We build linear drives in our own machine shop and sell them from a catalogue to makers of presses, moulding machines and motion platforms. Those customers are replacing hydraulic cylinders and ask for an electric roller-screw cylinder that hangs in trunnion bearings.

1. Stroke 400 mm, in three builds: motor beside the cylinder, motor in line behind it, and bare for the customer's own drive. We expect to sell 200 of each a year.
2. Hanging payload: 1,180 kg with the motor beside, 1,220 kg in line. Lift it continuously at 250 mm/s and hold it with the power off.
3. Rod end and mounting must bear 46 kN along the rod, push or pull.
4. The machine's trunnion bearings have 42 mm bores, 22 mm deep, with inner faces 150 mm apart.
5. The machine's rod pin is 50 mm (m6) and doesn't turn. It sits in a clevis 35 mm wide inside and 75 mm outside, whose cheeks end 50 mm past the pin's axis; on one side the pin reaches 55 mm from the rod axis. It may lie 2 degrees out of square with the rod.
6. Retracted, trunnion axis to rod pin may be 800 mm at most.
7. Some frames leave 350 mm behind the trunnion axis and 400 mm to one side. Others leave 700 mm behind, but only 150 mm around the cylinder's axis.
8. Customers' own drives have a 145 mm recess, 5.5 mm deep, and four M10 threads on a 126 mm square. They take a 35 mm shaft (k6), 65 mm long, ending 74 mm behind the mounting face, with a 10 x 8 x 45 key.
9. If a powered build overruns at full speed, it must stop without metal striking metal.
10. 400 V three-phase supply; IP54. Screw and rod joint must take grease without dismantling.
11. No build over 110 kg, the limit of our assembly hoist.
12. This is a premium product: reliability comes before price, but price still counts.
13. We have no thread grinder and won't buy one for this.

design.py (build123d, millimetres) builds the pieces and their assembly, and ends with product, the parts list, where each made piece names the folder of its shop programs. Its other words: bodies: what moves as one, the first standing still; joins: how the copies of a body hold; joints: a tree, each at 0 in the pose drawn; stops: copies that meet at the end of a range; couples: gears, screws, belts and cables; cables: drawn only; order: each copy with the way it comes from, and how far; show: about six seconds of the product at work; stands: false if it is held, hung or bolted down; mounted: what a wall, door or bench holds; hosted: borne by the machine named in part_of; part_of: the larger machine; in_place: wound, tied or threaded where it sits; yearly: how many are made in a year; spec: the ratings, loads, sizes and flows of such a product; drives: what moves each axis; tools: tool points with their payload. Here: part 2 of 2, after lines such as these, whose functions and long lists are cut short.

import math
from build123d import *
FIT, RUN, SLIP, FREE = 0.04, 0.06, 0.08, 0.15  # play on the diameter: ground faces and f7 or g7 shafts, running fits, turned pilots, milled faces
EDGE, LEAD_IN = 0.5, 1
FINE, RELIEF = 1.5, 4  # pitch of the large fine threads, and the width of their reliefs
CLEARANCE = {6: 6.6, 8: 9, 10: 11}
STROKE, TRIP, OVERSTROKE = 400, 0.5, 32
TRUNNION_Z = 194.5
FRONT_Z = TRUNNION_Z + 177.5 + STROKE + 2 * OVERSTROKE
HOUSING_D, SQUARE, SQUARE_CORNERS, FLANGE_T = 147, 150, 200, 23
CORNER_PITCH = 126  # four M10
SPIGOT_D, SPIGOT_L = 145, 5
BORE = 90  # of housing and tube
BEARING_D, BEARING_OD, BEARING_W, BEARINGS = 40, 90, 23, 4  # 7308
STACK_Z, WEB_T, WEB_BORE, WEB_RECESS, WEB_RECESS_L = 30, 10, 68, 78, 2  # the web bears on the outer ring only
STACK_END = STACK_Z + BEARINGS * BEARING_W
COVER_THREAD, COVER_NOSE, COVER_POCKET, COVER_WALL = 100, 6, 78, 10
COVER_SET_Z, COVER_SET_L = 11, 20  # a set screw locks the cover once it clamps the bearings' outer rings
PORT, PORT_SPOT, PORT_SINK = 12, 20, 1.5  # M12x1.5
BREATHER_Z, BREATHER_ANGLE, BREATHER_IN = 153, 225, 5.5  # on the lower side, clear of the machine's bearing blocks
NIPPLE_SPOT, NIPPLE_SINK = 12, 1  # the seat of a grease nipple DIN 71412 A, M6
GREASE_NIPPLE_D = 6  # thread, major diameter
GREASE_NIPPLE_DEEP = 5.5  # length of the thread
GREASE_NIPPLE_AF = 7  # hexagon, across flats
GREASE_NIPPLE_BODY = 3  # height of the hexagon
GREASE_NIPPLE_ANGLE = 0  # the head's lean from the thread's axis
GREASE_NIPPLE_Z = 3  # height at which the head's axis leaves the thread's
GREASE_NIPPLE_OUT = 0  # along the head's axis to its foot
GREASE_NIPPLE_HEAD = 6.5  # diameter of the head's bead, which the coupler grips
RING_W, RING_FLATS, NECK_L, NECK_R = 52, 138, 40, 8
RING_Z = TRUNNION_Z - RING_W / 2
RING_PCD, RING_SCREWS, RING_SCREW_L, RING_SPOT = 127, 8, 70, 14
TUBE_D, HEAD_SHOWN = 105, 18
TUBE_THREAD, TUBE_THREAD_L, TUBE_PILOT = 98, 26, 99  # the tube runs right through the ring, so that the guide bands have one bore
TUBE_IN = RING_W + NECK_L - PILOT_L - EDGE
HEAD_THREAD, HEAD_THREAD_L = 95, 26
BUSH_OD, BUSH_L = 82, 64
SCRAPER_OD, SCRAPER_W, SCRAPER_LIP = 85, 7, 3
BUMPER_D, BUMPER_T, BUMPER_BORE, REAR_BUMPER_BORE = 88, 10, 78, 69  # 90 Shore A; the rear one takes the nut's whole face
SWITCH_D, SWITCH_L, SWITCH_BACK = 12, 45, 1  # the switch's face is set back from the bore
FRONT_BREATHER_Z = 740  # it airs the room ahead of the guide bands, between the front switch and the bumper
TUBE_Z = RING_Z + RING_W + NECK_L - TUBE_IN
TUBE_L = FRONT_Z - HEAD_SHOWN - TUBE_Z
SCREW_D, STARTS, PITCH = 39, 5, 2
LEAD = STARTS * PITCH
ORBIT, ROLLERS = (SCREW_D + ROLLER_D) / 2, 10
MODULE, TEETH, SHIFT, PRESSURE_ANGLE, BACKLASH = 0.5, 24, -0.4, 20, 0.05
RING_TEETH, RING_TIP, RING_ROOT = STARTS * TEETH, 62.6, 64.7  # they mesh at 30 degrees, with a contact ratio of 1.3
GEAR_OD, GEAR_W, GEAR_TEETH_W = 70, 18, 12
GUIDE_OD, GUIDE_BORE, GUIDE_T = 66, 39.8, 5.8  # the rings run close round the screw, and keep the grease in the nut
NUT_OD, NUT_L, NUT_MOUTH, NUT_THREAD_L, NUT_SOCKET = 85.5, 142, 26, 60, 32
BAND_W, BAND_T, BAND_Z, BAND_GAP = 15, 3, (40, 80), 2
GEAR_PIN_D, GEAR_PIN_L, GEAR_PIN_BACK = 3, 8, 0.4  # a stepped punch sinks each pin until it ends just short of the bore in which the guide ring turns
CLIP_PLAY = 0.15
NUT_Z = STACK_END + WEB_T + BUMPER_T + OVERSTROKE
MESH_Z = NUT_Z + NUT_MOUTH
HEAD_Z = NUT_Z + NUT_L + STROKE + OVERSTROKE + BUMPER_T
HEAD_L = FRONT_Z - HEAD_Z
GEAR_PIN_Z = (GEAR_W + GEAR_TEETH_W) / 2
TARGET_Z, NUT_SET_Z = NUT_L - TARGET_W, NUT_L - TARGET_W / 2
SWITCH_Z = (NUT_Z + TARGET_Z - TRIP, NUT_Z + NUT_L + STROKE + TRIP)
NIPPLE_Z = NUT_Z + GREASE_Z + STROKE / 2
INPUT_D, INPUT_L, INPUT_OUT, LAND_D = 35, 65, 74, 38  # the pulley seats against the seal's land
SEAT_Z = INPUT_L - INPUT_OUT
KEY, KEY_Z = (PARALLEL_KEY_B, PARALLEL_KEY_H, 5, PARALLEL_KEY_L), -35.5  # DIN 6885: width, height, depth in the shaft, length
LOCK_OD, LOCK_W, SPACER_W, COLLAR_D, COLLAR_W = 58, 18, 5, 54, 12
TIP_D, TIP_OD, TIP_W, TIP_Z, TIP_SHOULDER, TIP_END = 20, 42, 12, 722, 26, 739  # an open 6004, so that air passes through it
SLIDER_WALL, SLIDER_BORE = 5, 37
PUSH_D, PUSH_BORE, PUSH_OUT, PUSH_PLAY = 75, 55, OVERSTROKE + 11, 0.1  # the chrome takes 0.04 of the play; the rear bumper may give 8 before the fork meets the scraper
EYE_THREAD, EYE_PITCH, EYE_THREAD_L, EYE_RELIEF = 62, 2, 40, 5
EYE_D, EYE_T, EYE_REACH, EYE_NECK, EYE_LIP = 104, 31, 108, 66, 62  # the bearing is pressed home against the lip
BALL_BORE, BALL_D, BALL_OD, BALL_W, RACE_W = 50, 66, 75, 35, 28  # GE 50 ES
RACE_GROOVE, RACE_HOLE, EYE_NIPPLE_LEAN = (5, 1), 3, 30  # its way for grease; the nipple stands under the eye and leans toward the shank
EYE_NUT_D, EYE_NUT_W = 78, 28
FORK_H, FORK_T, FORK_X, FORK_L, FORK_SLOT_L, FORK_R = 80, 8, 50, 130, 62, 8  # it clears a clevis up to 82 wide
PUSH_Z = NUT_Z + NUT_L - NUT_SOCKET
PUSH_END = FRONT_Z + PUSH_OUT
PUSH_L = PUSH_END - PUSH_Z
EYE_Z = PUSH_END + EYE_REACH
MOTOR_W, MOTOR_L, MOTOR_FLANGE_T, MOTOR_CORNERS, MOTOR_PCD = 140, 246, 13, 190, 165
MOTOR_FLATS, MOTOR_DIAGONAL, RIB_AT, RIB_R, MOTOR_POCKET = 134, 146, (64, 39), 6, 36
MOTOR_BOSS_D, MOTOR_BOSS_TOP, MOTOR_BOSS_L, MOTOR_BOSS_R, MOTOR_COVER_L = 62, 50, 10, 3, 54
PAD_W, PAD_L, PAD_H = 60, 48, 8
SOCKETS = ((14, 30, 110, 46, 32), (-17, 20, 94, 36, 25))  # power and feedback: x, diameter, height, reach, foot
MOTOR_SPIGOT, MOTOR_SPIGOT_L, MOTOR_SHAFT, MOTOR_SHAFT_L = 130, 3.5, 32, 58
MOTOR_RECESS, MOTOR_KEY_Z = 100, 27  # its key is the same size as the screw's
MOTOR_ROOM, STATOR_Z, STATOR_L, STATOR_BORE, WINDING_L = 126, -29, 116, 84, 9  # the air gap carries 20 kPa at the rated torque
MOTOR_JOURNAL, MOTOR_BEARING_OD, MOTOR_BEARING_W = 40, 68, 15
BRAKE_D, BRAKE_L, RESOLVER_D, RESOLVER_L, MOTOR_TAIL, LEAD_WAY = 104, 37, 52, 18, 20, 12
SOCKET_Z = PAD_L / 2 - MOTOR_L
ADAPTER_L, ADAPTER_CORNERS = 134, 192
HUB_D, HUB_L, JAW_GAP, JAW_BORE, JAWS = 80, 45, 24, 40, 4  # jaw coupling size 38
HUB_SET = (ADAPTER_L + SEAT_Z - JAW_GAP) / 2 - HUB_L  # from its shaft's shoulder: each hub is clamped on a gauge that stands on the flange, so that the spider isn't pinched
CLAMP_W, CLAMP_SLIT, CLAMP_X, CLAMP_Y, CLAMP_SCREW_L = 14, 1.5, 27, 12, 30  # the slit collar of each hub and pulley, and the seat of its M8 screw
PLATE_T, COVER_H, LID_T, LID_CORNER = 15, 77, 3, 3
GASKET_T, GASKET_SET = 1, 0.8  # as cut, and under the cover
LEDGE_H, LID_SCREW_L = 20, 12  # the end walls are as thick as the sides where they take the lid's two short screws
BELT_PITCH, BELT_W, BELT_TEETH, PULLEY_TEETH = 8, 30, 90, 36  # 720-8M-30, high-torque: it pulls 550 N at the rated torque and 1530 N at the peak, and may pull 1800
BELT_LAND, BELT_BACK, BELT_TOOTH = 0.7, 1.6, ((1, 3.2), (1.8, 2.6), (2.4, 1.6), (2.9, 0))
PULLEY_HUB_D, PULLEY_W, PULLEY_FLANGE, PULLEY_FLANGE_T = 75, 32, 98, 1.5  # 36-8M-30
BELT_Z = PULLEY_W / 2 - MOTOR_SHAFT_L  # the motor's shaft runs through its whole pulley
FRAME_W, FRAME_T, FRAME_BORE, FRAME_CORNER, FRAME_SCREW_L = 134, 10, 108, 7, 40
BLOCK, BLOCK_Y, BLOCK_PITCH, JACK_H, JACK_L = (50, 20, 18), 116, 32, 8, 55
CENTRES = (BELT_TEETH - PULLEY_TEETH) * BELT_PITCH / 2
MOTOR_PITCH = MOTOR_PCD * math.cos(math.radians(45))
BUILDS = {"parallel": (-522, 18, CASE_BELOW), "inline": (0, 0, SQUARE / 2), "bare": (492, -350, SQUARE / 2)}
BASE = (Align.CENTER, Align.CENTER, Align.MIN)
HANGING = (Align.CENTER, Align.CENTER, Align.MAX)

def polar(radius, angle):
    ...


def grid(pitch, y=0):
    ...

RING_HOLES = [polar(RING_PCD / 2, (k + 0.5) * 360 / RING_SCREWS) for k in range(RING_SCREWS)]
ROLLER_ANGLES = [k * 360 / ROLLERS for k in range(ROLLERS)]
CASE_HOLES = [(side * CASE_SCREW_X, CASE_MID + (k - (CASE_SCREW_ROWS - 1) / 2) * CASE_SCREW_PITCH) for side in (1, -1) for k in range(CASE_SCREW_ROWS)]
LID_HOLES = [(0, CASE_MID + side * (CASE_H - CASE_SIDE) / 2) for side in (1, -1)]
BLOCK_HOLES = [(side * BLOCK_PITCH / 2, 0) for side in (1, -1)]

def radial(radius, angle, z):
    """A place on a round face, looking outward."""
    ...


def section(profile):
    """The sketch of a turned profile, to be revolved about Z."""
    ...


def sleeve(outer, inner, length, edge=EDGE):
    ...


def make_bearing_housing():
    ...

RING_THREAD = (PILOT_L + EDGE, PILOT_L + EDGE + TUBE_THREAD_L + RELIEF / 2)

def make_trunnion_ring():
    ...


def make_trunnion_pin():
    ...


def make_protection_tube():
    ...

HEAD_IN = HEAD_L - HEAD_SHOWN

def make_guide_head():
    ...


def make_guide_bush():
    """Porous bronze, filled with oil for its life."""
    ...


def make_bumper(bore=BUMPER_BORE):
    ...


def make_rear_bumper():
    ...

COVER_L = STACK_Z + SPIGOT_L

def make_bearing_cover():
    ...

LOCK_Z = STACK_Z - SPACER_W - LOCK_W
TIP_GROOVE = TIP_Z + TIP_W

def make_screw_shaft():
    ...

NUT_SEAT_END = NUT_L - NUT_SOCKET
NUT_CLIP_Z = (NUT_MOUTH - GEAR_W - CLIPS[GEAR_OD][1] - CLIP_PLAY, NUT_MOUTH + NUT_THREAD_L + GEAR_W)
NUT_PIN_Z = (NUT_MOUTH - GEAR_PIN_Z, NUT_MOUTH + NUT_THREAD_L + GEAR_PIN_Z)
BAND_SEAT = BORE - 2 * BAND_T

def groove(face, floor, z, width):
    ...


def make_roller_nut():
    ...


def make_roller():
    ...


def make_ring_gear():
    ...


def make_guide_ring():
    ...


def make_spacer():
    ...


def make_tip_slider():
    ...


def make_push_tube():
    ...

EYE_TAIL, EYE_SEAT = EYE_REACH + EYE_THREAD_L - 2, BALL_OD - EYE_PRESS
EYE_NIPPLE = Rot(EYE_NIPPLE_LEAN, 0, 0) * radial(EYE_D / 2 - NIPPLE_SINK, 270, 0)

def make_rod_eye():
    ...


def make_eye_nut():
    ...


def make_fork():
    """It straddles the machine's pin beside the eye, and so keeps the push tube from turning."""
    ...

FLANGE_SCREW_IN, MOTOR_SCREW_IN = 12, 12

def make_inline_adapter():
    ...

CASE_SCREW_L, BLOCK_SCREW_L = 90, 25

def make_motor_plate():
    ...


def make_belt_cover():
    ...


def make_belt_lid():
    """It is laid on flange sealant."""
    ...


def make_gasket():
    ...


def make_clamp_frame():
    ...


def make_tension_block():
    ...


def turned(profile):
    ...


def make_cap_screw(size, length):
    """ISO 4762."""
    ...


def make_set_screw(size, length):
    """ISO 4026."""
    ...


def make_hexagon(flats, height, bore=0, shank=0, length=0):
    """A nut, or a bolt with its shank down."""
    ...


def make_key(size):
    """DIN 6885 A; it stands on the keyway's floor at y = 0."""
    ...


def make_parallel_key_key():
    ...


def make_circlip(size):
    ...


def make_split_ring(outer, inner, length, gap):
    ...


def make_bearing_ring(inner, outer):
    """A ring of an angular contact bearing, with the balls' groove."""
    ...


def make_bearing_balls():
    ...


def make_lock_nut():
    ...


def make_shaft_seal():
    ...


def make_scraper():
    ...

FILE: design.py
def make_ball_ring(inner):
    with BuildPart() as ring:
        if inner:
            Sphere(BALL_D / 2 - 0.03)
            Cylinder(BALL_D, BALL_W, mode=Mode.INTERSECT)
            Hole(BALL_BORE / 2)
        else:
            wide, deep = RACE_GROOVE
            revolve(section([(0, -RACE_W / 2), (BALL_OD, -RACE_W / 2, EDGE), *groove(BALL_OD, BALL_OD - 2 * deep, -wide / 2, wide), (BALL_OD, RACE_W / 2, EDGE), (0, RACE_W / 2)]), axis=Axis.Z)
            Cylinder(RACE_HOLE / 2, BALL_OD, rotation=(90, 0, 0), mode=Mode.SUBTRACT)
            Sphere(BALL_D / 2, mode=Mode.SUBTRACT)
    return ring.part


PORT_WALL = (TUBE_D - BORE) / 2 - PORT_SINK


def make_switch():
    """An inductive switch with its lock nut and its keyed M12 plug."""
    tip = SWITCH_BACK - PORT_WALL
    with BuildPart() as switch:
        add(make_hexagon(17, 4))
        revolve(section([(0, tip), (SWITCH_D, tip), (SWITCH_D, tip + SWITCH_L - 14), (10, tip + SWITCH_L - 14), (10, tip + SWITCH_L - 9), (SWITCH_D, tip + SWITCH_L - 9),
                         (SWITCH_D, tip + SWITCH_L, EDGE), (9, tip + SWITCH_L), (9, tip + SWITCH_L - 7), (0, tip + SWITCH_L - 7)]), axis=Axis.Z)
        with Locations((0, 0, tip + SWITCH_L - 7)):
            with PolarLocations(2.5, 4, 45):
                Cylinder(0.5, 6, align=BASE)
            with Locations((4.4, 0)):
                Box(1, 1.4, 6, align=BASE)
    return switch.part


def make_grease_nipple_nipple():
    lean = math.radians(GREASE_NIPPLE_ANGLE)
    along = (math.sin(lean), 0, math.cos(lean))
    with BuildPart() as nipple:
        Cylinder(GREASE_NIPPLE_D / 2, GREASE_NIPPLE_DEEP, align=(Align.CENTER, Align.CENTER, Align.MAX))
        chamfer(nipple.edges().group_by(Axis.Z)[0], 0.6)
        with BuildSketch():
            RegularPolygon(GREASE_NIPPLE_AF / 2, 6, major_radius=False, rotation=30)  # a flat faces +x
        extrude(amount=GREASE_NIPPLE_BODY)
        with BuildSketch(Plane(origin=(0, 0, GREASE_NIPPLE_Z), x_dir=(along[2], 0, -along[0]), z_dir=(0, -1, 0))):  # half the head
            f = GREASE_NIPPLE_OUT
            Polygon((0, 0), (3, 0), (3, f), (2.45, f + 1.4), (2.45, f + 2.8), (GREASE_NIPPLE_HEAD / 2, f + 3.8), (GREASE_NIPPLE_HEAD / 2, f + 4.9), (1.6, f + 7.5), (0, f + 7.5), align=None)
        revolve(axis=Axis((0, 0, GREASE_NIPPLE_Z), along))
        with Locations(Plane(origin=(0, 0, GREASE_NIPPLE_Z), x_dir=(along[2], 0, -along[0]), z_dir=along).offset(GREASE_NIPPLE_OUT + 7.5)):
            Cylinder(1, 1, mode=Mode.SUBTRACT)
            with Locations((0, 0, -0.9)):
                Sphere(0.9)  # the ball that closes it
        with Locations((0, 0, -GREASE_NIPPLE_DEEP)):
            Cylinder(1.25, GREASE_NIPPLE_DEEP + GREASE_NIPPLE_Z, align=(Align.CENTER, Align.CENTER, Align.MIN), mode=Mode.SUBTRACT)
    return nipple.part


def make_breather():
    with BuildPart() as breather:
        add(make_hexagon(16, 4, shank=PORT, length=BREATHER_IN))
        revolve(section([(0, 4), (14, 4), (14, 7, -2), (0, 7)]), axis=Axis.Z)
        Cylinder(3.5, BREATHER_IN, align=HANGING, mode=Mode.SUBTRACT)
    return breather.part


def keyed_bore(diameter):
    with BuildSketch() as bore:
        Circle(diameter / 2)
        Rectangle(KEY[0], diameter / 2 - KEY[2] + KEY[1] + 0.3, align=(Align.CENTER, Align.MIN))
    return bore.sketch


CLAMP_SEAT = Pos(CLAMP_X, CLAMP_Y, CLAMP_W / 2) * Rot(-90, 0, 0)


def clamp_room():
    """The slits and the screw's hole of a clamping collar that stands on z = 0."""
    with BuildPart() as room:
        Box(HUB_D, CLAMP_SLIT, CLAMP_W, align=(Align.MIN, Align.CENTER, Align.MIN))
        with Locations((0, 0, CLAMP_W)):
            Box(HUB_D, 2 * HUB_D, CLAMP_SLIT, align=(Align.MIN, Align.CENTER, Align.MIN))
        with Locations(CLAMP_SEAT):
            Box(15, CLAMP_W, HUB_D, align=BASE)
            Cylinder(CLEARANCE[8] / 2, CLAMP_Y, align=HANGING)
            Cylinder(8 / 2, HUB_D, align=HANGING)
    return room.part


def make_coupling_hub(bore, turn):
    with BuildPart() as hub:
        revolve(section(sleeve(HUB_D, bore, HUB_L)), axis=Axis.Z)
        with BuildSketch(Plane.XY.offset(HUB_L)):
            with PolarLocations(0, JAWS, turn):
                Polygon((0, 0), polar(HUB_D, -14), polar(HUB_D, 14), align=None)
            Circle(HUB_D / 2 - EDGE, mode=Mode.INTERSECT)
            Circle(JAW_BORE / 2 + 6, mode=Mode.SUBTRACT)
        extrude(amount=JAW_GAP - 3)
        chamfer(hub.edges().group_by(Axis.Z)[-1].filter_by(GeomType.LINE), LEAD_IN)
        extrude(keyed_bore(bore), amount=HUB_L, mode=Mode.SUBTRACT)
        add(clamp_room(), mode=Mode.SUBTRACT)
    return hub.part


def make_spider():
    with BuildPart() as spider:
        with BuildSketch():
            Circle(JAW_BORE / 2 + 5.5)
            with PolarLocations(0, 2 * JAWS, 90 / JAWS):
                Polygon((0, 0), polar(HUB_D, -8.5), polar(HUB_D, 8.5), align=None)
            Circle(HUB_D / 2 - 1, mode=Mode.INTERSECT)
            Circle(JAW_BORE / 2, mode=Mode.SUBTRACT)
        extrude(amount=JAW_GAP)
    return spider.part


PULLEY_R = PULLEY_TEETH * BELT_PITCH / (2 * math.pi)


def belt_tooth(play=0):
    """A tooth's corners: along the belt, and out from the pitch line."""
    half = [(u + play, -BELT_LAND - (depth + play if depth else 0)) for u, depth in BELT_TOOTH]
    return [(-u, h) for u, h in half[::-1]] + half


def make_pulley(bore, seat, flanged):
    """Its hub reaches to the shaft's shoulder at seat. Only the screw's has flanges: the belt is laid round that one, and the motor's then slides into the loop."""
    rim = [polar(PULLEY_R + h - 0.02, math.degrees(((k + 0.5) * BELT_PITCH + u) / PULLEY_R)) for k in range(PULLEY_TEETH) for u, h in belt_tooth(0.1)]
    hub = seat - BELT_Z - PULLEY_W / 2
    with BuildPart() as pulley:
        revolve(section([(bore, 0, EDGE), (PULLEY_HUB_D, 0, EDGE), (PULLEY_HUB_D, hub), (bore, hub)]), axis=Axis.Z)
        extrude(Face(Wire.make_polygon([(x, y, hub) for x, y in rim])), amount=PULLEY_W, dir=(0, 0, 1))
        if flanged:
            with Locations((0, 0, hub - PULLEY_FLANGE_T), (0, 0, hub + PULLEY_W)):
                Cylinder(PULLEY_FLANGE / 2, PULLEY_FLANGE_T, align=BASE)
        extrude(keyed_bore(bore), amount=hub + PULLEY_W + PULLEY_FLANGE_T, mode=Mode.SUBTRACT)
        add(clamp_room(), mode=Mode.SUBTRACT)
    return pulley.part


def belt_point(along, out):
    """Up the run at +x, over the motor's pulley, and the same again turned half round."""
    half, along = divmod(along, BELT_TEETH * BELT_PITCH / 2)
    x, y = (PULLEY_R + out, along - CENTRES) if along < CENTRES else polar(PULLEY_R + out, math.degrees((along - CENTRES) / PULLEY_R))
    return (-x, -y) if half else (x, y + CENTRES)


def make_belt():
    inside = [belt_point((k + 0.5) * BELT_PITCH + u, h) for k in range(BELT_TEETH) for u, h in belt_tooth()]
    with BuildPart() as belt:
        with BuildSketch():
            with Locations((0, CENTRES / 2)):
                SlotCenterToCenter(CENTRES, 2 * (PULLEY_R + BELT_BACK), rotation=90)
            add(Face(Wire.make_polygon(inside)), mode=Mode.SUBTRACT)
        extrude(amount=BELT_W / 2, both=True)
    return belt.part


def motor_sketch():
    with BuildSketch() as sketch:
        Rectangle(MOTOR_FLATS, MOTOR_W)
        Rectangle(MOTOR_DIAGONAL, MOTOR_DIAGONAL, rotation=45, mode=Mode.INTERSECT)
        Circle(MOTOR_W / 2 - EDGE)
        Rectangle(2 * RIB_AT[1], MOTOR_W)
        with Locations(*[(i * x, j * y) for x, y in (RIB_AT, RIB_AT[::-1]) for i in (1, -1) for j in (1, -1)]):
            Circle(RIB_R)
    return sketch.sketch


MOTOR_BODY_L = MOTOR_L - MOTOR_COVER_L
MOTOR_BEARING_Z = (-MOTOR_BEARING_W - 4, -MOTOR_BODY_L - MOTOR_BEARING_W)
LEAD_Y = 54  # the leads pass the rear bearing's wall here


def make_motor_case():
    with BuildPart() as case:
        extrude(motor_sketch(), amount=-MOTOR_BODY_L)
        with BuildSketch():  # room for the screws' heads
            with PolarLocations(MOTOR_PCD / 2, 4, 45):
                RectangleRounded(34, 22, 5)
        extrude(amount=-MOTOR_FLANGE_T - MOTOR_POCKET, mode=Mode.SUBTRACT)
        with BuildSketch(Plane.XY.offset(-MOTOR_FLANGE_T - 8)):  # cooling grooves
            with Locations(*[(side * x, y) for side in (1, -1) for x in range(18, 34, 5) for y in (MOTOR_W / 2, -MOTOR_W / 2)]):
                Rectangle(2, 3)
        extrude(amount=MOTOR_FLANGE_T + 14 - MOTOR_BODY_L, mode=Mode.SUBTRACT)
        with BuildSketch():
            Rectangle(MOTOR_W, MOTOR_W)
            Circle(MOTOR_CORNERS / 2, mode=Mode.INTERSECT)
            with Locations(*grid(MOTOR_PITCH)):
                Circle(CLEARANCE[10] / 2, mode=Mode.SUBTRACT)
        extrude(amount=-MOTOR_FLANGE_T)
        revolve(section([(0, 0), (MOTOR_SPIGOT, 0), (MOTOR_SPIGOT, MOTOR_SPIGOT_L, EDGE), (0, MOTOR_SPIGOT_L)]), axis=Axis.Z)
        revolve(section([(0, -MOTOR_BODY_L), (MOTOR_ROOM, -MOTOR_BODY_L), (MOTOR_ROOM, MOTOR_BEARING_Z[0]), (MOTOR_BEARING_OD, MOTOR_BEARING_Z[0]), (MOTOR_BEARING_OD, -4),
                         (MOTOR_JOURNAL + 1, -4), (MOTOR_JOURNAL + 1, -1), (MOTOR_RECESS, -1), (MOTOR_RECESS, MOTOR_SPIGOT_L), (0, MOTOR_SPIGOT_L)]), axis=Axis.Z, mode=Mode.SUBTRACT)
    return case.part


def make_motor_cover():
    wall = MOTOR_BEARING_Z[1] - 3
    with BuildPart() as cover:
        extrude(motor_sketch().moved(Pos(0, 0, -MOTOR_BODY_L)), amount=-MOTOR_COVER_L)
        with Locations((0, 0, -MOTOR_L)):
            Cone(MOTOR_BOSS_TOP / 2, MOTOR_BOSS_D / 2, MOTOR_BOSS_L, align=HANGING)
        fillet([edge for edge in cover.edges().filter_by(GeomType.CIRCLE) if edge.is_closed], MOTOR_BOSS_R)
        with BuildSketch(Plane.XZ.offset(-MOTOR_W / 2)):
            with Locations((0, SOCKET_Z)):
                RectangleRounded(PAD_W, PAD_L, 3)
        extrude(amount=-PAD_H)
        revolve(section([(0, 5 - MOTOR_L), (MOTOR_ROOM, 5 - MOTOR_L), (MOTOR_ROOM, wall), (MOTOR_JOURNAL + 4, wall), (MOTOR_JOURNAL + 4, MOTOR_BEARING_Z[1]),
                         (MOTOR_BEARING_OD, MOTOR_BEARING_Z[1]), (MOTOR_BEARING_OD, -MOTOR_BODY_L), (0, -MOTOR_BODY_L)]), axis=Axis.Z, mode=Mode.SUBTRACT)
        with Locations((SOCKETS[0][0], LEAD_Y, -MOTOR_BODY_L)):
            Cylinder(LEAD_WAY * 0.7, MOTOR_COVER_L / 2, align=HANGING, mode=Mode.SUBTRACT)
        for x, *_ in SOCKETS:
            with Locations(Pos(x, MOTOR_W / 2, SOCKET_Z) * Rot(90, 0, 0)):
                Cylinder(LEAD_WAY * 0.7, 4 * PAD_H, mode=Mode.SUBTRACT)
    return cover.part


def make_socket(x, diameter, height, reach, foot_w):
    """An angled, keyed motor socket, facing the rear: a foot with four screws, a swivel collar and a ribbed neck."""
    foot = MOTOR_W / 2 + PAD_H
    with BuildPart() as socket:
        with Locations(Pos(x, foot, SOCKET_Z) * Rot(-90, 0, 0)):
            Box(foot_w, foot_w, 3, align=BASE)
            Cylinder(diameter / 2 - 1.5, height + diameter / 2 - 1 - foot, align=BASE)
            Cylinder(diameter / 2, 8, align=BASE)
            with PolarLocations(diameter / 2 - 1.5, 8, 22.5):
                Box(2, 2, height + diameter / 4 - foot, align=BASE)
            with Locations(*[(u, v, 5) for u, v in grid(foot_w - 6)]):
                Cylinder(2.5, 2, align=HANGING)
                Cylinder(1.2, 1.5, align=HANGING, mode=Mode.SUBTRACT)
        with Locations((x, height, SOCKET_Z)):
            add(turned([(0, -reach + 12), (diameter - 5, -reach + 12), (diameter - 5, -reach), (diameter, -reach, LEAD_IN), (diameter, -reach + 14), (diameter - 2, -reach + 14),
                        (diameter - 2, -reach + 17), (diameter + 1, -reach + 17), (diameter + 1, -reach + 20), (diameter - 1, -reach + 20), (diameter - 1, 0), (0, 0)]))
        with Locations((x, height, SOCKET_Z - reach + 12)):
            with PolarLocations(diameter / 4, 6):
                Cylinder(1, 9, align=HANGING)
            with Locations((0, diameter / 2 - 3)):
                Box(2, 2, 10, align=HANGING)
        with Locations(Pos(x, foot, SOCKET_Z) * Rot(-90, 0, 0)):
            Cylinder(diameter / 2 - 4, height - foot, align=BASE, mode=Mode.SUBTRACT)
    return socket.part


def make_motor_stator():
    rear = STATOR_Z - STATOR_L
    return turned([(STATOR_BORE, rear), (STATOR_BORE + 6, rear), (STATOR_BORE + 6, rear - WINDING_L, -5), (MOTOR_ROOM - 8, rear - WINDING_L, -5), (MOTOR_ROOM - 8, rear), (MOTOR_ROOM, rear),
                   (MOTOR_ROOM, STATOR_Z), (MOTOR_ROOM - 8, STATOR_Z), (MOTOR_ROOM - 8, STATOR_Z + WINDING_L, -5), (STATOR_BORE + 6, STATOR_Z + WINDING_L, -5), (STATOR_BORE + 6, STATOR_Z), (STATOR_BORE, STATOR_Z)])


def make_motor_rotor():
    tail, core, seat = MOTOR_BEARING_Z[1] - 3 - RESOLVER_L, STATOR_Z - STATOR_L, MOTOR_JOURNAL - RUN
    with BuildPart() as rotor:
        revolve(section([(0, tail), (MOTOR_TAIL, tail), (MOTOR_TAIL, MOTOR_BEARING_Z[1] - 1), (seat, MOTOR_BEARING_Z[1] - 1), (seat, -MOTOR_BODY_L + 0.1), (MOTOR_JOURNAL + 6, -MOTOR_BODY_L + 0.1), (MOTOR_JOURNAL + 6, core), (STATOR_BORE - 2, core), (STATOR_BORE - 2, STATOR_Z),
                         (MOTOR_JOURNAL + 6, STATOR_Z), (MOTOR_JOURNAL + 6, MOTOR_BEARING_Z[0] - 0.1), (seat, MOTOR_BEARING_Z[0] - 0.1), (seat, 0), (MOTOR_SHAFT, 0),
                         (MOTOR_SHAFT, MOTOR_SHAFT_L, LEAD_IN), (0, MOTOR_SHAFT_L)]), axis=Axis.Z)
        with Locations((0, MOTOR_SHAFT / 2 - KEY[2], MOTOR_KEY_Z)):
            add(make_key(KEY))
    return rotor.part


if __name__ == "__main__":
    LIE = {build: Pos(*at) * Rot(90, 0, 0) for build, at in BUILDS.items()}
    ALL, PARALLEL, INLINE, BARE = list(LIE.values()), LIE["parallel"], LIE["inline"], LIE["bare"]
    MOTORS = [PARALLEL * Pos(0, CENTRES, 0) * Rot(0, 180, 0), INLINE * Pos(0, 0, -ADAPTER_L)]
    BACK = Rot(0, 180, 0)

    def at(z):
        return Pos(0, 0, z)

    def each(piece, *places, on=ALL):
        """The copies of a piece at these places of each build."""
        return [piece.moved(build * place) for build in on for place in places or [Pos()]]

    stack = [at(STACK_Z + k * BEARING_W) if k < BEARINGS / 2 else at(STACK_Z + (k + 1) * BEARING_W) * BACK for k in range(BEARINGS)]
    middle = (BEARING_D + BEARING_OD) / 2
    corners = [Pos(x, y, FLANGE_T) for x, y in grid(CORNER_PITCH)]
    motor_corners = [Pos(x, y, -MOTOR_FLANGE_T) * BACK for x, y in grid(MOTOR_PITCH)]
    hubs = [at(SEAT_Z - HUB_SET) * BACK, at(HUB_SET - ADAPTER_L)]
    pulleys = [at(SEAT_Z) * BACK, Pos(0, CENTRES, 0) * BACK]
    clamp_screw = make_cap_screw(8, CLAMP_SCREW_L)
    jack = Pos(0, 0, -PLATE_T - JACK_H) * Rot(90, 0, 0)
    lid = at(-PLATE_T - GASKET_SET - COVER_H - LID_T)
    flange_screw = make_cap_screw(10, FLANGE_T + FLANGE_SCREW_IN)

    assembly = Compound(children=[
        *each(make_bearing_housing()),  # Bearing housing
        *each(make_trunnion_ring(), at(RING_Z)),  # Trunnion ring
        *each(make_trunnion_pin(), *[radial(RING_FLATS / 2, angle, TRUNNION_Z) for angle in (0, 180)]),  # Trunnion pin
        *each(make_cap_screw(8, RING_SCREW_L), *[Pos(x, y, RING_Z + RING_W) for x, y in RING_HOLES]),  # Ring screw
        *each(make_protection_tube(), at(TUBE_Z)),  # Protection tube
        *each(make_guide_head(), at(HEAD_Z)),  # Guide head
        *each(make_guide_bush(), at(HEAD_Z)),  # Guide bush
        *each(make_scraper(), at(FRONT_Z - SCRAPER_W)),  # Scraper
        *each(make_bumper(), at(HEAD_Z - BUMPER_T)),  # Bumper
        *each(make_rear_bumper(), at(STACK_END + WEB_T)),  # Rear bumper
        *each(make_switch(), *[radial(TUBE_D / 2 - PORT_SINK, 180, z) for z in SWITCH_Z]),  # Limit switch
        *each(make_grease_nipple_nipple(), radial(TUBE_D / 2 - NIPPLE_SINK, 180, NIPPLE_Z), at(EYE_Z) * EYE_NIPPLE),  # Grease nipple
        *each(make_breather(), radial(HOUSING_D / 2 - PORT_SINK, BREATHER_ANGLE, BREATHER_Z), radial(TUBE_D / 2 - PORT_SINK, 180, FRONT_BREATHER_Z)),  # Breather
        *each(make_bearing_ring(middle + 9, BEARING_OD), *stack),  # Bearing outer ring
        *each(make_bearing_ring(BEARING_D, middle - 9), *stack),  # Bearing inner ring
        *each(make_bearing_balls(), *stack),  # Bearing balls
        *each(make_spacer(), at(STACK_Z - SPACER_W)),  # Spacer
        *each(make_lock_nut(), at(LOCK_Z)),  # Shaft lock nut
        *each(make_bearing_cover(), at(-SPIGOT_L)),  # Bearing cover
        *each(make_set_screw(8, COVER_SET_L), radial(COVER_THREAD / 2 + COVER_SET_L, 180, COVER_SET_Z)),  # Cover set screw
        *each(make_shaft_seal(), at(-SPIGOT_L)),  # Shaft seal
        *each(make_screw_shaft()),  # Screw shaft
        *each(make_parallel_key_key(), radial(INPUT_D / 2 - KEY[2], 90, KEY_Z)),  # Key
        *each(make_roller_nut(), at(NUT_Z)),  # Roller nut
        *each(make_roller(), *[Pos(*polar(ORBIT, angle), MESH_Z) * Rot(0, 0, (1 - STARTS) * angle) for angle in ROLLER_ANGLES]),  # Roller
        *each(make_ring_gear(), at(MESH_Z) * BACK, at(MESH_Z + NUT_THREAD_L)),  # Ring gear
        *each(make_split_ring(GEAR_PIN_D, 1.8, GEAR_PIN_L, 0.4), *[radial(GUIDE_OD / 2 + GEAR_PIN_BACK, angle, NUT_Z + z) for z in NUT_PIN_Z for angle in (0, 180)]),  # Spring pin
        *each(make_guide_ring(), at(MESH_Z - GEAR_W + 0.1), at(MESH_Z + NUT_THREAD_L + GEAR_W - 0.1) * BACK),  # Guide ring
        *each(make_circlip(GEAR_OD), at(NUT_Z + NUT_CLIP_Z[0] + CLIP_PLAY), at(NUT_Z + NUT_CLIP_Z[1])),  # Nut circlip
        *each(make_split_ring(BORE - RUN, BAND_SEAT, BAND_W, BAND_GAP), *[at(NUT_Z + z + 0.1) for z in BAND_Z]),  # Guide band
        *each(make_set_screw(6, 6), radial(PUSH_D / 2 + 6, 0, NUT_Z + NUT_SET_Z)),  # Nut set screw
        *each(turned(sleeve(TIP_D + 7, TIP_D, TIP_W, 0.6)), at(TIP_Z)),  # Tip bearing inner ring
        *each(turned(sleeve(TIP_OD, TIP_D + 7.1, TIP_W, 0.6)), at(TIP_Z)),  # Tip bearing outer ring
        *each(make_tip_slider(), at(TIP_Z - SLIDER_WALL)),  # Tip slider
        *each(make_circlip(TIP_OD), at(TIP_GROOVE)),  # Slider circlip
        *each(make_circlip(TIP_D), at(TIP_GROOVE)),  # Tip circlip
        *each(make_push_tube(), at(PUSH_Z)),  # Push tube
        *each(make_fork(), at(PUSH_END) * Rot(0, 0, 180)),  # Fork
        *each(make_eye_nut(), at(PUSH_END + FORK_T)),  # Eye nut
        *each(make_rod_eye(), at(EYE_Z)),  # Rod eye
        *each(make_ball_ring(False), radial(0, 0, EYE_Z)),  # Eye bearing outer ring
        *each(make_ball_ring(True), radial(0, 0, EYE_Z)),  # Eye bearing ball
        *each(flange_screw, *corners, on=[PARALLEL, INLINE]),  # Flange screw
        *each(flange_screw, *corners, on=[BARE]),  # Mounting screw
        *each(make_motor_case(), on=MOTORS),  # Motor case
        *each(make_motor_cover(), on=MOTORS),  # Motor cover
        *each(make_socket(*SOCKETS[0]), on=MOTORS),  # Power socket
        *each(make_socket(*SOCKETS[1]), on=MOTORS),  # Feedback socket
        *each(make_motor_stator(), on=MOTORS),  # Motor stator
        *each(make_motor_rotor(), on=MOTORS),  # Motor rotor
        *each(turned(sleeve(MOTOR_BEARING_OD, MOTOR_JOURNAL, MOTOR_BEARING_W)), *map(at, MOTOR_BEARING_Z), on=MOTORS),  # Motor bearing
        *each(turned(sleeve(BRAKE_D, MOTOR_JOURNAL + 7, BRAKE_L)), at(-MOTOR_BODY_L), on=MOTORS),  # Motor brake
        *each(turned(sleeve(RESOLVER_D, MOTOR_TAIL + 1, RESOLVER_L)), at(MOTOR_BEARING_Z[1] - 3 - RESOLVER_L), on=MOTORS),  # Motor resolver
        *each(make_inline_adapter(), on=[INLINE]),  # Inline adapter
        *each(make_cap_screw(10, MOTOR_FLANGE_T + MOTOR_SCREW_IN), *motor_corners, on=MOTORS[1:]),  # Inline motor screw
        *each(make_coupling_hub(INPUT_D, 0), hubs[0], on=[INLINE]),  # Screw hub
        *each(make_coupling_hub(MOTOR_SHAFT, 180 / JAWS), hubs[1], on=[INLINE]),  # Motor hub
        *each(make_spider(), at(SEAT_Z - HUB_SET - HUB_L - JAW_GAP), on=[INLINE]),  # Coupling spider
        *each(make_motor_plate(), on=[PARALLEL]),  # Motor plate
        *each(make_cap_screw(10, FRAME_SCREW_L), *motor_corners, on=MOTORS[:1]),  # Parallel motor screw
        *each(make_clamp_frame(), Pos(0, CENTRES, -PLATE_T - FRAME_T), on=[PARALLEL]),  # Clamp frame
        *each(make_tension_block(), Pos(0, BLOCK_Y, -PLATE_T), on=[PARALLEL]),  # Tension block
        *each(make_cap_screw(6, BLOCK_SCREW_L), *[Pos(x, BLOCK_Y, -PLATE_T - BLOCK[2]) * BACK for x, _ in BLOCK_HOLES], on=[PARALLEL]),  # Block screw
        *each(make_hexagon(13, 5.3, shank=8, length=JACK_L), Pos(0, CENTRES - FRAME_W / 2 - JACK_L, 0) * jack, on=[PARALLEL]),  # Tension screw
        *each(make_hexagon(13, 6.8, bore=8), Pos(0, BLOCK_Y - BLOCK[1] / 2, 0) * jack, on=[PARALLEL]),  # Tension nut
        *each(make_pulley(INPUT_D, SEAT_Z, True), pulleys[0], on=[PARALLEL]),  # Screw pulley
        *each(make_pulley(MOTOR_SHAFT, 0, False), pulleys[1], on=[PARALLEL]),  # Motor pulley
        *each(clamp_screw, *[pulley * CLAMP_SEAT for pulley in pulleys], on=[PARALLEL]),  # Pulley clamp screw
        *each(clamp_screw, *[hub * CLAMP_SEAT for hub in hubs], on=[INLINE]),  # Hub clamp screw
        *each(make_belt(), at(BELT_Z), on=[PARALLEL]),  # Belt
        *each(make_gasket(), at(-PLATE_T - (GASKET_T + GASKET_SET) / 2), on=[PARALLEL]),  # Gasket
        *each(make_belt_cover(), at(-PLATE_T - GASKET_SET), on=[PARALLEL]),  # Belt cover
        *each(make_belt_lid(), lid, on=[PARALLEL]),  # Belt lid
        *each(make_cap_screw(6, LID_SCREW_L), *[lid * Pos(x, y) * BACK for x, y in LID_HOLES], on=[PARALLEL]),  # Lid screw
        *each(make_cap_screw(6, CASE_SCREW_L), *[lid * Pos(x, y) * BACK for x, y in CASE_HOLES], on=[PARALLEL]),  # Cover screw
    ])


# ---------------------------------------------------------------- the product

FORWARD, REARWARD, UP, NEAR, FAR = [0, -1, 0], [0, 1, 0], [0, 0, 1], [1, 0, 0], [-1, 0, 0]
DARK, GREY, BLACK = "#38383b paint", "#77777a paint", "#141415 paint"
MOTOR = "brushless servo motor 140 mm frame, 400 V, 28 N m at rest, 25 N m at 1500 rpm, peak 70 N m, with resolver and 24 V brake of 32 N m that closes within 30 ms"
ANGULAR = "angular contact ball bearing 7308 BE, 40 x 90 x 23, for paired mounting, preload class GB"
SPHERICAL = "spherical plain bearing GE 50 ES, 50 x 75 x 35"
COUPLING = "backlash-free jaw coupling size 38, 325 N m, clamping hubs, bores 35 and 32 with keyways"


def point(build, x, y, z):
    """A place in a build, in the product's frame."""
    a, b, c = BUILDS[build]
    return [a + x, b - z, c + y]


def made(name, material, finish, *threads):
    return {name: {"folder": name.lower().replace(" ", "_"), "material": material, "finish": finish, **({"threads": list(threads)} if threads else {})}}


def bought(name, material, finish, grams, **more):
    return {"bought": name, "material": material, "finish": finish, "grams": grams, **more}


def thread(male, d, pitch, start, end):
    return {"male": male, "d": d, "pitch": pitch, "from": [0, 0, start], "to": [0, 0, end]}


def clamp_thread(outside):
    end = -math.sqrt((outside / 2) ** 2 - CLAMP_X ** 2)
    return [{"male": False, "d": 8, "pitch": 1.25, "from": [CLAMP_X, -CLAMP_SLIT / 2, CLAMP_W / 2], "to": [CLAMP_X, end, CLAMP_W / 2]}]


def put(copies, way, travel):
    return {"put": copies if isinstance(copies, list) else [copies], "from": way, "travel": travel}


def numbers(name, first, last):
    return [f"{name}-{k}" for k in range(first, last + 1)]

def linear_unit(n, build):
    """Bodies, joins, joints, couples, stops and order of the n-th linear unit."""
    one = lambda *names: [f"{name}-{n}" for name in names]
    many = lambda name, count: numbers(name, (n - 1) * count + 1, n * count)
    housing, ring, tube, head, bush, scraper, cover, seal = one("Bearing housing", "Trunnion ring", "Protection tube", "Guide head", "Guide bush", "Scraper", "Bearing cover", "Shaft seal")
    shaft, key, nut, push, eye, slider, race, ball = one("Screw shaft", "Key", "Roller nut", "Push tube", "Rod eye", "Tip slider", "Eye bearing outer ring", "Eye bearing ball")
    rollers, gears, guides, clips, bands, pins = many("Roller", ROLLERS), many("Ring gear", 2), many("Guide ring", 2), many("Nut circlip", 2), many("Guide band", 2), many("Spring pin", 4)
    bumpers, trunnions, nipples, breathers = one("Rear bumper", "Bumper"), many("Trunnion pin", 2), many("Grease nipple", 2), many("Breather", 2)
    outer, inner, balls = (many(f"Bearing {part}", BEARINGS) for part in ("outer ring", "inner ring", "balls"))
    stroke, screw, cage, ram, tip = (f"{build} {name}" for name in ("stroke", "screw", "guide rings", "ram", "tip slider"))
    planets = [f"{build} roller {k + 1}" for k in range(ROLLERS)]
    (across, up), (down, back) = polar(1, BREATHER_ANGLE), polar(1, EYE_NIPPLE_LEAN)
    hinge = lambda name, on, z, x=0, y=0: {"name": name, "type": "hinge", "on": on, "moves": name, "at": point(build, x, y, z), "axis": FORWARD}
    return {
        "bodies": {
            screw: [shaft, key, *one("Spacer", "Shaft lock nut", "Tip bearing inner ring", "Tip circlip"), *inner, *balls],
            ram: [nut, push, eye, race, nipples[1], *one("Fork", "Eye nut", "Nut set screw"), *gears, *clips, *bands, *pins],
            cage: guides, tip: [slider, *one("Tip bearing outer ring", "Slider circlip")], f"{build} eye ball": [ball],
            **{name: [copy] for name, copy in zip(planets, rollers)}},
        "joins": [
            *[[pin, ring, "press"] for pin in trunnions], [bush, head, "press"], [scraper, head, "press"], [seal, cover, "press"], [race, eye, "press"], [key, shaft, "press"],
            [bumpers[0], housing, "glue"], [bumpers[1], head, "glue"], *[[pin, nut, "press"] for pin in pins], *[[part, nut, "snap"] for part in clips + bands],
            [f"Tip circlip-{n}", shaft, "snap"], [f"Slider circlip-{n}", slider, "snap"],
            [push, nut, "glue"], [tube, ring, "glue"], [head, tube, "glue"]],  # thread locker
        # Nothing inside keys the ram: it slides without turning because the fork bears on the machine's pin, which also limits the ball's tilt that way
        "joints": [
            {"name": stroke, "type": "slide", "on": "frame", "moves": ram, "at": point(build, 0, 0, HEAD_Z + BUSH_L / 2), "axis": FORWARD, "range": [-OVERSTROKE, STROKE + OVERSTROKE]},
            hinge(screw, "frame", (STACK_Z + STACK_END) / 2), hinge(cage, ram, MESH_Z - GEAR_PIN_Z), hinge(tip, screw, TIP_Z + TIP_W / 2),
            *[hinge(name, cage, MESH_Z - GEAR_PIN_Z, *polar(ORBIT, angle)) for name, angle in zip(planets, ROLLER_ANGLES)],
            {"name": f"{build} eye", "type": "ball", "on": ram, "moves": f"{build} eye ball", "at": point(build, 0, 0, EYE_Z), "axis": NEAR, "range": {"tilt": [-6, 6], "lean": [-6, 6], "turn": [-180, 180]}}],
        # The motor turns the screw, and the stroke follows. The rollers roll on the screw's flanks without teeth; only their ends are geared, to the nut
        "couples": [
            {"follows": screw, "drive": stroke, "ratio": -360 / LEAD, "between": [shaft, rollers[0]], "starts": STARTS},
            {"follows": cage, "drive": screw, "ratio": SCREW_D / (4 * ORBIT), "between": [rollers[0], shaft], "planet": True},
            *[{"follows": name, "drive": cage, "ratio": -RING_TEETH / TEETH, "between": [copy, gears[0]], "planet": True} for name, copy in zip(planets, rollers)]],
        "stops": [{"joint": stroke, "at": end, "between": [nut, bumper]} for end, bumper in zip((-OVERSTROKE, STROKE + OVERSTROKE), bumpers)],
        "order": [
            {"group": f"{build} spindle", "steps": [  # the bearings are pressed on by their inner rings, against the collar
                {"put": [shaft]}, *[put(list(parts), REARWARD, STACK_END + INPUT_OUT + 10) for parts in list(zip(outer, inner, balls))[::-1]],
                put(one("Spacer"), REARWARD, 115), put(one("Shaft lock nut"), REARWARD, 110)]},
            {"group": f"{build} nut", "steps": [
                {"put": [nut]}, put(gears[0], REARWARD, 30), put(gears[1], FORWARD, 50), put(pins[0::2], NEAR, 15), put(pins[1::2], FAR, 15),
                *[{"put": [copy], "path": [[-x, 0, -y], [0, NUT_L, 0]]} for copy, (x, y) in zip(rollers, (polar(ORBIT, angle) for angle in ROLLER_ANGLES))],
                put(guides[0], REARWARD, 20), put(clips[0], REARWARD, 15), put(guides[1], FORWARD, 45), put(clips[1], FORWARD, 40), put(bands[1], REARWARD, BAND_Z[1] + 20), put(bands[0], REARWARD, BAND_Z[0] + 20)]},
            {"group": f"{build} tip", "steps": [{"put": [slider]}, put(one("Tip bearing inner ring", "Tip bearing outer ring"), FORWARD, 25), put(one("Slider circlip"), FORWARD, 15)]},
            {"group": f"{build} head", "steps": [{"put": [head]}, put(bush, REARWARD, BUSH_L + 10), put(scraper, FORWARD, 15), put(bumpers[1], REARWARD, 15)]},
            {"group": f"{build} barrel", "steps": [
                {"put": [ring]}, put(trunnions[0], NEAR, 30), put(trunnions[1], FAR, 30), put(tube, FORWARD, TUBE_IN + 10), put(f"@{build} head", FORWARD, HEAD_L + 10)]},
            {"group": f"{build} rod end", "steps": [{"put": [eye]}, put([race, ball], FAR, 40), put(nipples[1], [0, back, -down], 15), put(one("Eye nut"), REARWARD, 90), put(one("Fork"), REARWARD, 60)]},
            {"group": f"{build} cover", "steps": [{"put": [cover]}, put(seal, REARWARD, 15)]},
            {"group": f"{build} housing", "steps": [{"put": [housing]}, put(bumpers[0], FORWARD, 50), put(breathers[0], [across, 0, up], 15)]},
            put(f"@{build} housing", UP, SQUARE), put(f"@{build} spindle", REARWARD, TIP_END + 20),  # the housing is warmed, and the outer rings slide in to its web
            put(f"@{build} cover", REARWARD, 115), put(one("Cover set screw"), FAR, 30), put(key, UP, 15),
            {**put(f"@{build} nut", FORWARD, TIP_END - NUT_Z + 10), "lead": LEAD, "at": point(build, 0, 0, 0)},
            put(f"@{build} tip", FORWARD, 30), put(one("Tip circlip"), FORWARD, 15), put(push, FORWARD, TIP_END - PUSH_Z + 10), put(one("Nut set screw"), NEAR, 15),
            put(f"@{build} barrel", FORWARD, PUSH_END - RING_Z + 10), put(many("Ring screw", RING_SCREWS), FORWARD, RING_SCREW_L + 10),
            put(f"@{build} rod end", FORWARD, 50), put([*many("Limit switch", 2), nipples[0], breathers[1]], FAR, 20)]}


def motor(n):
    """The parts of the n-th motor."""
    parts = ("Motor case", "Motor cover", "Power socket", "Feedback socket", "Motor stator", "Motor rotor", "Motor brake", "Motor resolver")
    return [f"{name}-{n}" for name in parts] + numbers("Motor bearing", 2 * n - 1, 2 * n)


def motor_leads(build, height, face, way):
    """The leads inside a motor whose flange is at z = face and whose shaft points that way."""
    lead = lambda d, finish, *through: {"d": d, "finish": finish, "through": [
        ["frame", point(build, way * x, height + y, face + way * z), [0, -way * dz, dy]] for x, y, z, dy, dz in through]}
    power, feedback, bend = SOCKETS[0][0], SOCKETS[1][0], 16
    return [
        lead(5, "orange rubber", (power + 2, SOCKETS[0][2], SOCKET_Z - 3, -1, 0), (power + 2, LEAD_Y + bend, SOCKET_Z - 3, -1, 0), (power + 2, LEAD_Y, SOCKET_Z - 3 + bend, 0, 1),
             (power + 2, LEAD_Y, STATOR_Z - STATOR_L - WINDING_L, 0, 1)),
        lead(2, "black rubber", (power - 3, SOCKETS[0][2], SOCKET_Z, -1, 0), (power - 3, LEAD_Y + 4, SOCKET_Z, -1, 0), (power - 3, LEAD_Y - 6, SOCKET_Z + 10, 0, 1),
             (power - 3, LEAD_Y - 6, -MOTOR_BODY_L, 0, 1)),
        lead(3, "green and yellow rubber", (power, SOCKETS[0][2], SOCKET_Z + 2.5, -1, 0), (power, LEAD_Y + 14, SOCKET_Z + 2.5, -1, 0), (power, LEAD_Y + 4.5, SOCKET_Z + 12, 0, 1),
             (power, LEAD_Y + 4.5, 4 - MOTOR_BODY_L, 0, 1), (power, math.sqrt((MOTOR_ROOM / 2) ** 2 - power ** 2), 16 - MOTOR_BODY_L, 1, 0)),
        lead(4, "green rubber", (feedback, SOCKETS[1][2], SOCKET_Z, -1, 0), (feedback, 20, SOCKET_Z, -1, 0))]


def strokes(**to):
    """A step of the show. Each tip slider stands still while the screw turns in it."""
    return {"move": {f"{build} {joint}": mm * k for build, mm in to.items() for joint, k in (("stroke", 1), ("tip slider", 360 / LEAD))}, "seconds": 1.7}


UNITS = [linear_unit(n + 1, build) for n, build in enumerate(BUILDS)]
BODIES = {"frame": ["Bearing housing-1"], **{name: copies for unit in UNITS for name, copies in unit["bodies"].items()}}
BODIES["parallel screw"] += ["Screw pulley-1", "Pulley clamp screw-1"]
BODIES["parallel rotor"] = ["Motor rotor-1", "Motor pulley-1", "Pulley clamp screw-2"]
BODIES["inline screw"] += ["Screw hub-1", "Hub clamp screw-1", "Coupling spider-1", "Motor hub-1", "Hub clamp screw-2", "Motor rotor-2"]
gathered = lambda word: [item for unit in UNITS for item in unit[word]]

product = {
    "name": "Electric roller screw cylinder 39 x 10, stroke 400: parallel, inline and bare builds",
    "yearly": 200,
    "pieces": {
        **made("Bearing housing", "steel C45", DARK, thread(False, COVER_THREAD, FINE, -SPIGOT_L, STACK_Z - 2 * RELIEF)),
        **made("Trunnion ring", "alloy steel 42CrMo4", DARK, thread(False, TUBE_THREAD, FINE, *RING_THREAD)),
        **made("Trunnion pin", "alloy steel 42CrMo4", "chrome"),
        **made("Protection tube", "structural steel S355", DARK, thread(True, TUBE_THREAD, FINE, 0, TUBE_THREAD_L), thread(False, HEAD_THREAD, FINE, TUBE_L - HEAD_THREAD_L, TUBE_L)),
        **made("Guide head", "structural steel S355", DARK, thread(True, HEAD_THREAD, FINE, HEAD_IN - HEAD_THREAD_L, HEAD_IN - RELIEF)),
        **made("Guide bush", "sintered bronze", "bronze"),
        **made("Bumper", "rubber NBR", "#1f5fc4 rubber"),
        **made("Rear bumper", "rubber NBR", "#1f5fc4 rubber"),
        **made("Bearing cover", "steel C45", "blackened steel", thread(True, COVER_THREAD, FINE, 0, COVER_L - COVER_NOSE)),
        **made("Spacer", "steel C45", "ground steel"),
        **made("Screw shaft", "alloy steel 42CrMo4", "ground steel", thread(True, BEARING_D, FINE, LOCK_Z - 1, STACK_Z - 2 * RELIEF + 2)),
        **made("Roller nut", "alloy steel 42CrMo4", "ground steel", thread(False, PUSH_D, FINE, NUT_SEAT_END + RELIEF, NUT_L)),
        **made("Roller", "bearing steel 100Cr6", "ground steel"),
        **made("Ring gear", "alloy steel 42CrMo4", "ground steel"),
        **made("Guide ring", "bearing steel 100Cr6", "ground steel"),
        **made("Tip slider", "phosphor bronze", "bronze"),
        **made("Push tube", "structural steel S355", "chrome", thread(True, PUSH_D, FINE, 0, NUT_SOCKET), thread(False, EYE_THREAD, EYE_PITCH, PUSH_L - EYE_THREAD_L, PUSH_L)),
        **made("Fork", "alloy steel 42CrMo4", "chrome"),
        **made("Eye nut", "steel C45", "chrome", thread(False, EYE_THREAD, EYE_PITCH, 0, EYE_NUT_W)),
        **made("Rod eye", "alloy steel 42CrMo4", "chrome", thread(True, EYE_THREAD, EYE_PITCH, -EYE_TAIL, -EYE_NECK - 4)),
        **made("Inline adapter", "structural steel S355", GREY),
        **made("Motor plate", "structural steel S355", DARK),
        **made("Clamp frame", "structural steel S355", "zinc steel"),
        **made("Tension block", "structural steel S355", "zinc steel"),
        **made("Belt cover", "aluminium 6061-T6", GREY),
        **made("Belt lid", "aluminium 5052-H32", GREY),
        **made("Gasket", "rubber NBR", "black rubber"),
        "Ring screw": {"bought": "ISO4762 M8x70", "finish": "zinc steel"},  # class 12.9, zinc flake
        "Flange screw": {"bought": "ISO4762 M10x35", "finish": "zinc steel"},
        "Mounting screw": {"bought": "ISO4762 M10x35", "finish": "zinc steel", "hosted": True},  # they go into the customer's own drive
        "Inline motor screw": {"bought": "ISO4762 M10x25", "finish": "zinc steel"},
        "Parallel motor screw": {"bought": "ISO4762 M10x40", "finish": "zinc steel"},
        "Block screw": {"bought": "ISO4762 M6x25"},
        "Cover screw": {"bought": "ISO4762 M6x90", "finish": "zinc steel"},
        "Lid screw": {"bought": "ISO4762 M6x12", "finish": "zinc steel"},
        "Tension screw": {"bought": "ISO4017 M8x55"},
        "Tension nut": {"bought": "ISO4032 M8"},
        "Nut set screw": {"bought": "ISO4026 M6x6"},
        "Cover set screw": bought("set screw M8 x 20 with a brass tip", "steel", "blackened steel", 6, threads=[thread(True, 8, 1.25, -COVER_SET_L, 0)]),
        "Pulley clamp screw": {"bought": "ISO4762 M8x30"},
        "Hub clamp screw": {"bought": "ISO4762 M8x30"},
        "Tip bearing inner ring": {"bought": "BEARING 6004"},
        "Tip bearing outer ring": {"bought": "BEARING 6004"},
        "Bearing outer ring": bought(ANGULAR, "bearing steel", "ground steel", 290),
        "Bearing inner ring": bought(ANGULAR, "bearing steel", "ground steel", 160),
        "Bearing balls": bought(ANGULAR, "steel balls in a brass cage", "steel", 180),
        "Eye bearing outer ring": bought(SPHERICAL, "bearing steel", "chrome", 270),
        "Eye bearing ball": bought(SPHERICAL, "bearing steel", "chrome", 290),
        "Shaft lock nut": bought("precision shaft lock nut M40x1.5, 58 x 18, self-locking", "steel", "blackened steel", 190, threads=[thread(False, BEARING_D, FINE, 0, LOCK_W)]),
        "Shaft seal": bought("rotary shaft seal 38 x 52 x 7, type A, nbr", "rubber", "black rubber", 16),
        "Scraper": bought("rod scraper 75 x 85 x 7/10, polyurethane in a steel case", "rubber", "black rubber", 30),
        "Guide band": bought("split piston guide ring 90 x 84 x 15, bronze-filled PTFE", "PTFE", "#6b5a48 plastic", 35),
        "Key": bought("parallel key DIN6885 A 10 x 8 x 45, steel C45", "steel C45", "steel", 27),
        "Spring pin": bought("slotted spring pin ISO 8752 3 x 8, heavy duty, 6.32 kN", "spring steel", "oiled spring steel", 0.3, flexible=True),
        "Nut circlip": bought("bore circlip DIN 472 70 x 2.5, groove 73 x 2.65", "spring steel", "blackened spring steel", 19),
        "Slider circlip": bought("bore circlip DIN 472 42 x 1.75, groove 44.5 x 1.85", "spring steel", "blackened spring steel", 5.4),
        "Tip circlip": bought("retaining ring for a 20 mm shaft, 1.2 thick", "spring steel", "blackened spring steel", 1.3),
        "Limit switch": bought("inductive proximity sensor M12x1, range 2 mm, 24 V PNP normally closed, 100 mA, with lock nut and M12 plug", "brass", "nickel", 25, threads=[thread(True, SWITCH_D, 1, SWITCH_BACK - PORT_WALL, 0)]),
        "Grease nipple": bought("grease nipple M6, DIN 71412 A, straight", "zinc steel", "zinc steel", 3.1, threads=[thread(True, GREASE_NIPPLE_D, 1, -GREASE_NIPPLE_DEEP, 0)]),
        "Breather": bought("sintered bronze breather M12x1.5, short thread", "brass", "bronze", 11, threads=[thread(True, PORT, FINE, -BREATHER_IN, 0)]),
        "Motor case": bought(MOTOR, "aluminium", BLACK, 3000),
        "Motor cover": bought(MOTOR, "aluminium", BLACK, 1300),
        "Power socket": bought(MOTOR, "zinc", BLACK, 160),
        "Feedback socket": bought(MOTOR, "zinc", BLACK, 90),
        "Motor stator": bought(MOTOR, "electrical steel and copper", "copper", 6000),
        "Motor rotor": bought(MOTOR, "steel", "steel", 5500),
        "Motor bearing": bought(MOTOR, "bearing steel", "ground steel", 190),
        "Motor brake": bought(MOTOR, "steel", "blackened steel", 1700),
        "Motor resolver": bought(MOTOR, "steel", "zinc steel", 150),
        "Screw hub": bought(COUPLING, "aluminium", "aluminium", 510, threads=clamp_thread(HUB_D)),
        "Motor hub": bought(COUPLING, "aluminium", "aluminium", 530, threads=clamp_thread(HUB_D)),
        "Coupling spider": bought(COUPLING, "TPU", "#c0281e plastic", 45),
        "Screw pulley": bought("timing pulley 8M, 36 teeth, 30 mm belt, hard anodised, two flanges, clamping hub, bore 35, keyway", "aluminium", "aluminium", 600, threads=clamp_thread(PULLEY_HUB_D)),
        "Motor pulley": bought("timing pulley 8M, 36 teeth, 30 mm belt, hard anodised, no flanges, clamping hub, bore 32, keyway", "aluminium", "aluminium", 670, threads=clamp_thread(PULLEY_HUB_D)),
        "Belt": bought("high-torque timing belt 8M with carbon cords, 30 wide, endless, 720 long, 90 teeth, working pull 1800 N", "rubber", "black rubber", 105, flexible=True)},
    "bodies": BODIES,
    "joins": gathered("joins") + [
        ["Screw pulley-1", "Screw shaft-1", "clamp"], ["Motor pulley-1", "Motor rotor-1", "clamp"], ["Screw hub-1", "Screw shaft-2", "clamp"], ["Motor hub-1", "Motor rotor-2", "clamp"]],
    "joints": gathered("joints") + [{"name": "parallel rotor", "type": "hinge", "on": "frame", "moves": "parallel rotor", "at": point("parallel", 0, CENTRES, 10), "axis": FORWARD}],
    "couples": gathered("couples") + [{"follows": "parallel rotor", "drive": "parallel screw", "between": ["Motor pulley-1", "Screw pulley-1"], "belt": "Belt-1"}],
    "stops": gathered("stops"),
    # On a 10 mm lead at 79 per cent, 25 N m give 12.4 kN at full speed (3.9 kW), 28 N m 13.9 kN at rest, and 70 N m 34.7 kN; the belt takes 3 per cent.
    # The bare unit is sold without a drive
    "drives": [
        {"joint": "parallel stroke", "by": ["Motor stator-1", "Motor rotor-1"], "rated": 12000, "peak": 33700, "speed": 250, "brake": True},
        {"joint": "inline stroke", "by": ["Motor stator-2", "Motor rotor-2"], "rated": 12400, "peak": 34700, "speed": 250, "brake": True}],
    # With the ram, and without the help of friction, the payload puts 19 N m on the brake of 32
    "tools": [{"on": f"Eye bearing ball-{n + 1}", "at": point(build, 0, 0, EYE_Z), "payload_kg": kg} for n, (build, kg) in enumerate((("parallel", 1180), ("inline", 1220)))],
    # The servo drive stands in a cabinet, with the fuses and the stop button that cuts its torque on two channels and drops the brake. Its cables are not part of the cylinder.
    # 400 V three-phase, 11 A, peak 32 A: servo drive -> power socket -> orange lead -> stator; its earth pin -> green and yellow lead -> case.
    # 24 V, 1 A: the drive's brake output -> power socket -> black pair -> brake.
    # 7 V, 50 mA: the drive's resolver input -> feedback socket -> green lead -> resolver.
    # 24 V, 100 mA: the drive's limit inputs -> the M12 plug of each limit switch.
    "cables": motor_leads("parallel", CENTRES, 0, -1) + motor_leads("inline", 0, -ADAPTER_L, 1),
    "order": [
        *UNITS[0]["order"],
        put("Screw pulley-1", REARWARD, 70), put("Pulley clamp screw-1", UP, 40), put("Motor plate-1", REARWARD, 90), put(numbers("Flange screw", 1, 4), FORWARD, 45),
        {"group": "tensioner", "steps": [
            {"put": ["Tension screw-1"]}, put("Tension nut-1", UP, JACK_L + 5), put("Tension block-1", UP, JACK_L)]},
        put("@tensioner", REARWARD, 60), put(numbers("Block screw", 1, 2), REARWARD, 35), put("Clamp frame-1", REARWARD, 60),
        {"put": ["Belt-1"], "in_place": "wound"},  # it is endless, and goes over the flanges while its other end is still free
        {"group": "motor pulley", "steps": [{"put": ["Motor pulley-1"]}, put("Pulley clamp screw-2", UP, 40)]},  # the screw is tightened on the shaft, as is the motor hub's
        {"group": "parallel motor", "steps": [{"put": motor(1)}, put("@motor pulley", REARWARD, 65)]},
        put("@parallel motor", FORWARD, 80), put(numbers("Parallel motor screw", 1, 4), FORWARD, 45),
        put("Gasket-1", REARWARD, 70), put("Belt cover-1", REARWARD, 70), put("Belt lid-1", REARWARD, 20),
        put(numbers("Lid screw", 1, len(LID_HOLES)), REARWARD, 20), put(numbers("Cover screw", 1, len(CASE_HOLES)), REARWARD, 100),
        *UNITS[1]["order"],
        put("Screw hub-1", REARWARD, 70), put("Hub clamp screw-1", UP, 40), put("Coupling spider-1", REARWARD, 30), put("Inline adapter-1", REARWARD, 95), put(numbers("Flange screw", 5, 8), FORWARD, 45),
        {"group": "motor hub", "steps": [{"put": ["Motor hub-1"]}, put("Hub clamp screw-2", UP, 40)]},
        {"group": "inline motor", "steps": [{"put": motor(2)}, put("@motor hub", FORWARD, 65)]},
        put("@inline motor", REARWARD, 85), put(numbers("Inline motor screw", 1, 4), REARWARD, 30),
        *UNITS[2]["order"], put(numbers("Mounting screw", 1, 4), FORWARD, 45)],
    "show": [
        strokes(inline=STROKE), strokes(parallel=STROKE, bare=STROKE / 2),
        strokes(inline=STROKE / 4, parallel=STROKE / 2, bare=STROKE), strokes(inline=0, parallel=0, bare=0)],
    "spec": {"grams": 240000, "volts": 400, "ip": 54,
             "loads": [{"on": "Eye bearing ball-2", "newtons": 46000, "way": FORWARD}]},  # the rating of rod end and trunnions
    "stands": False, "part_of": "press or other machine, which carries each cylinder by its trunnions",
    "mounted": ["Motor plate-1", "Bearing housing-2", "Bearing housing-3"],
}
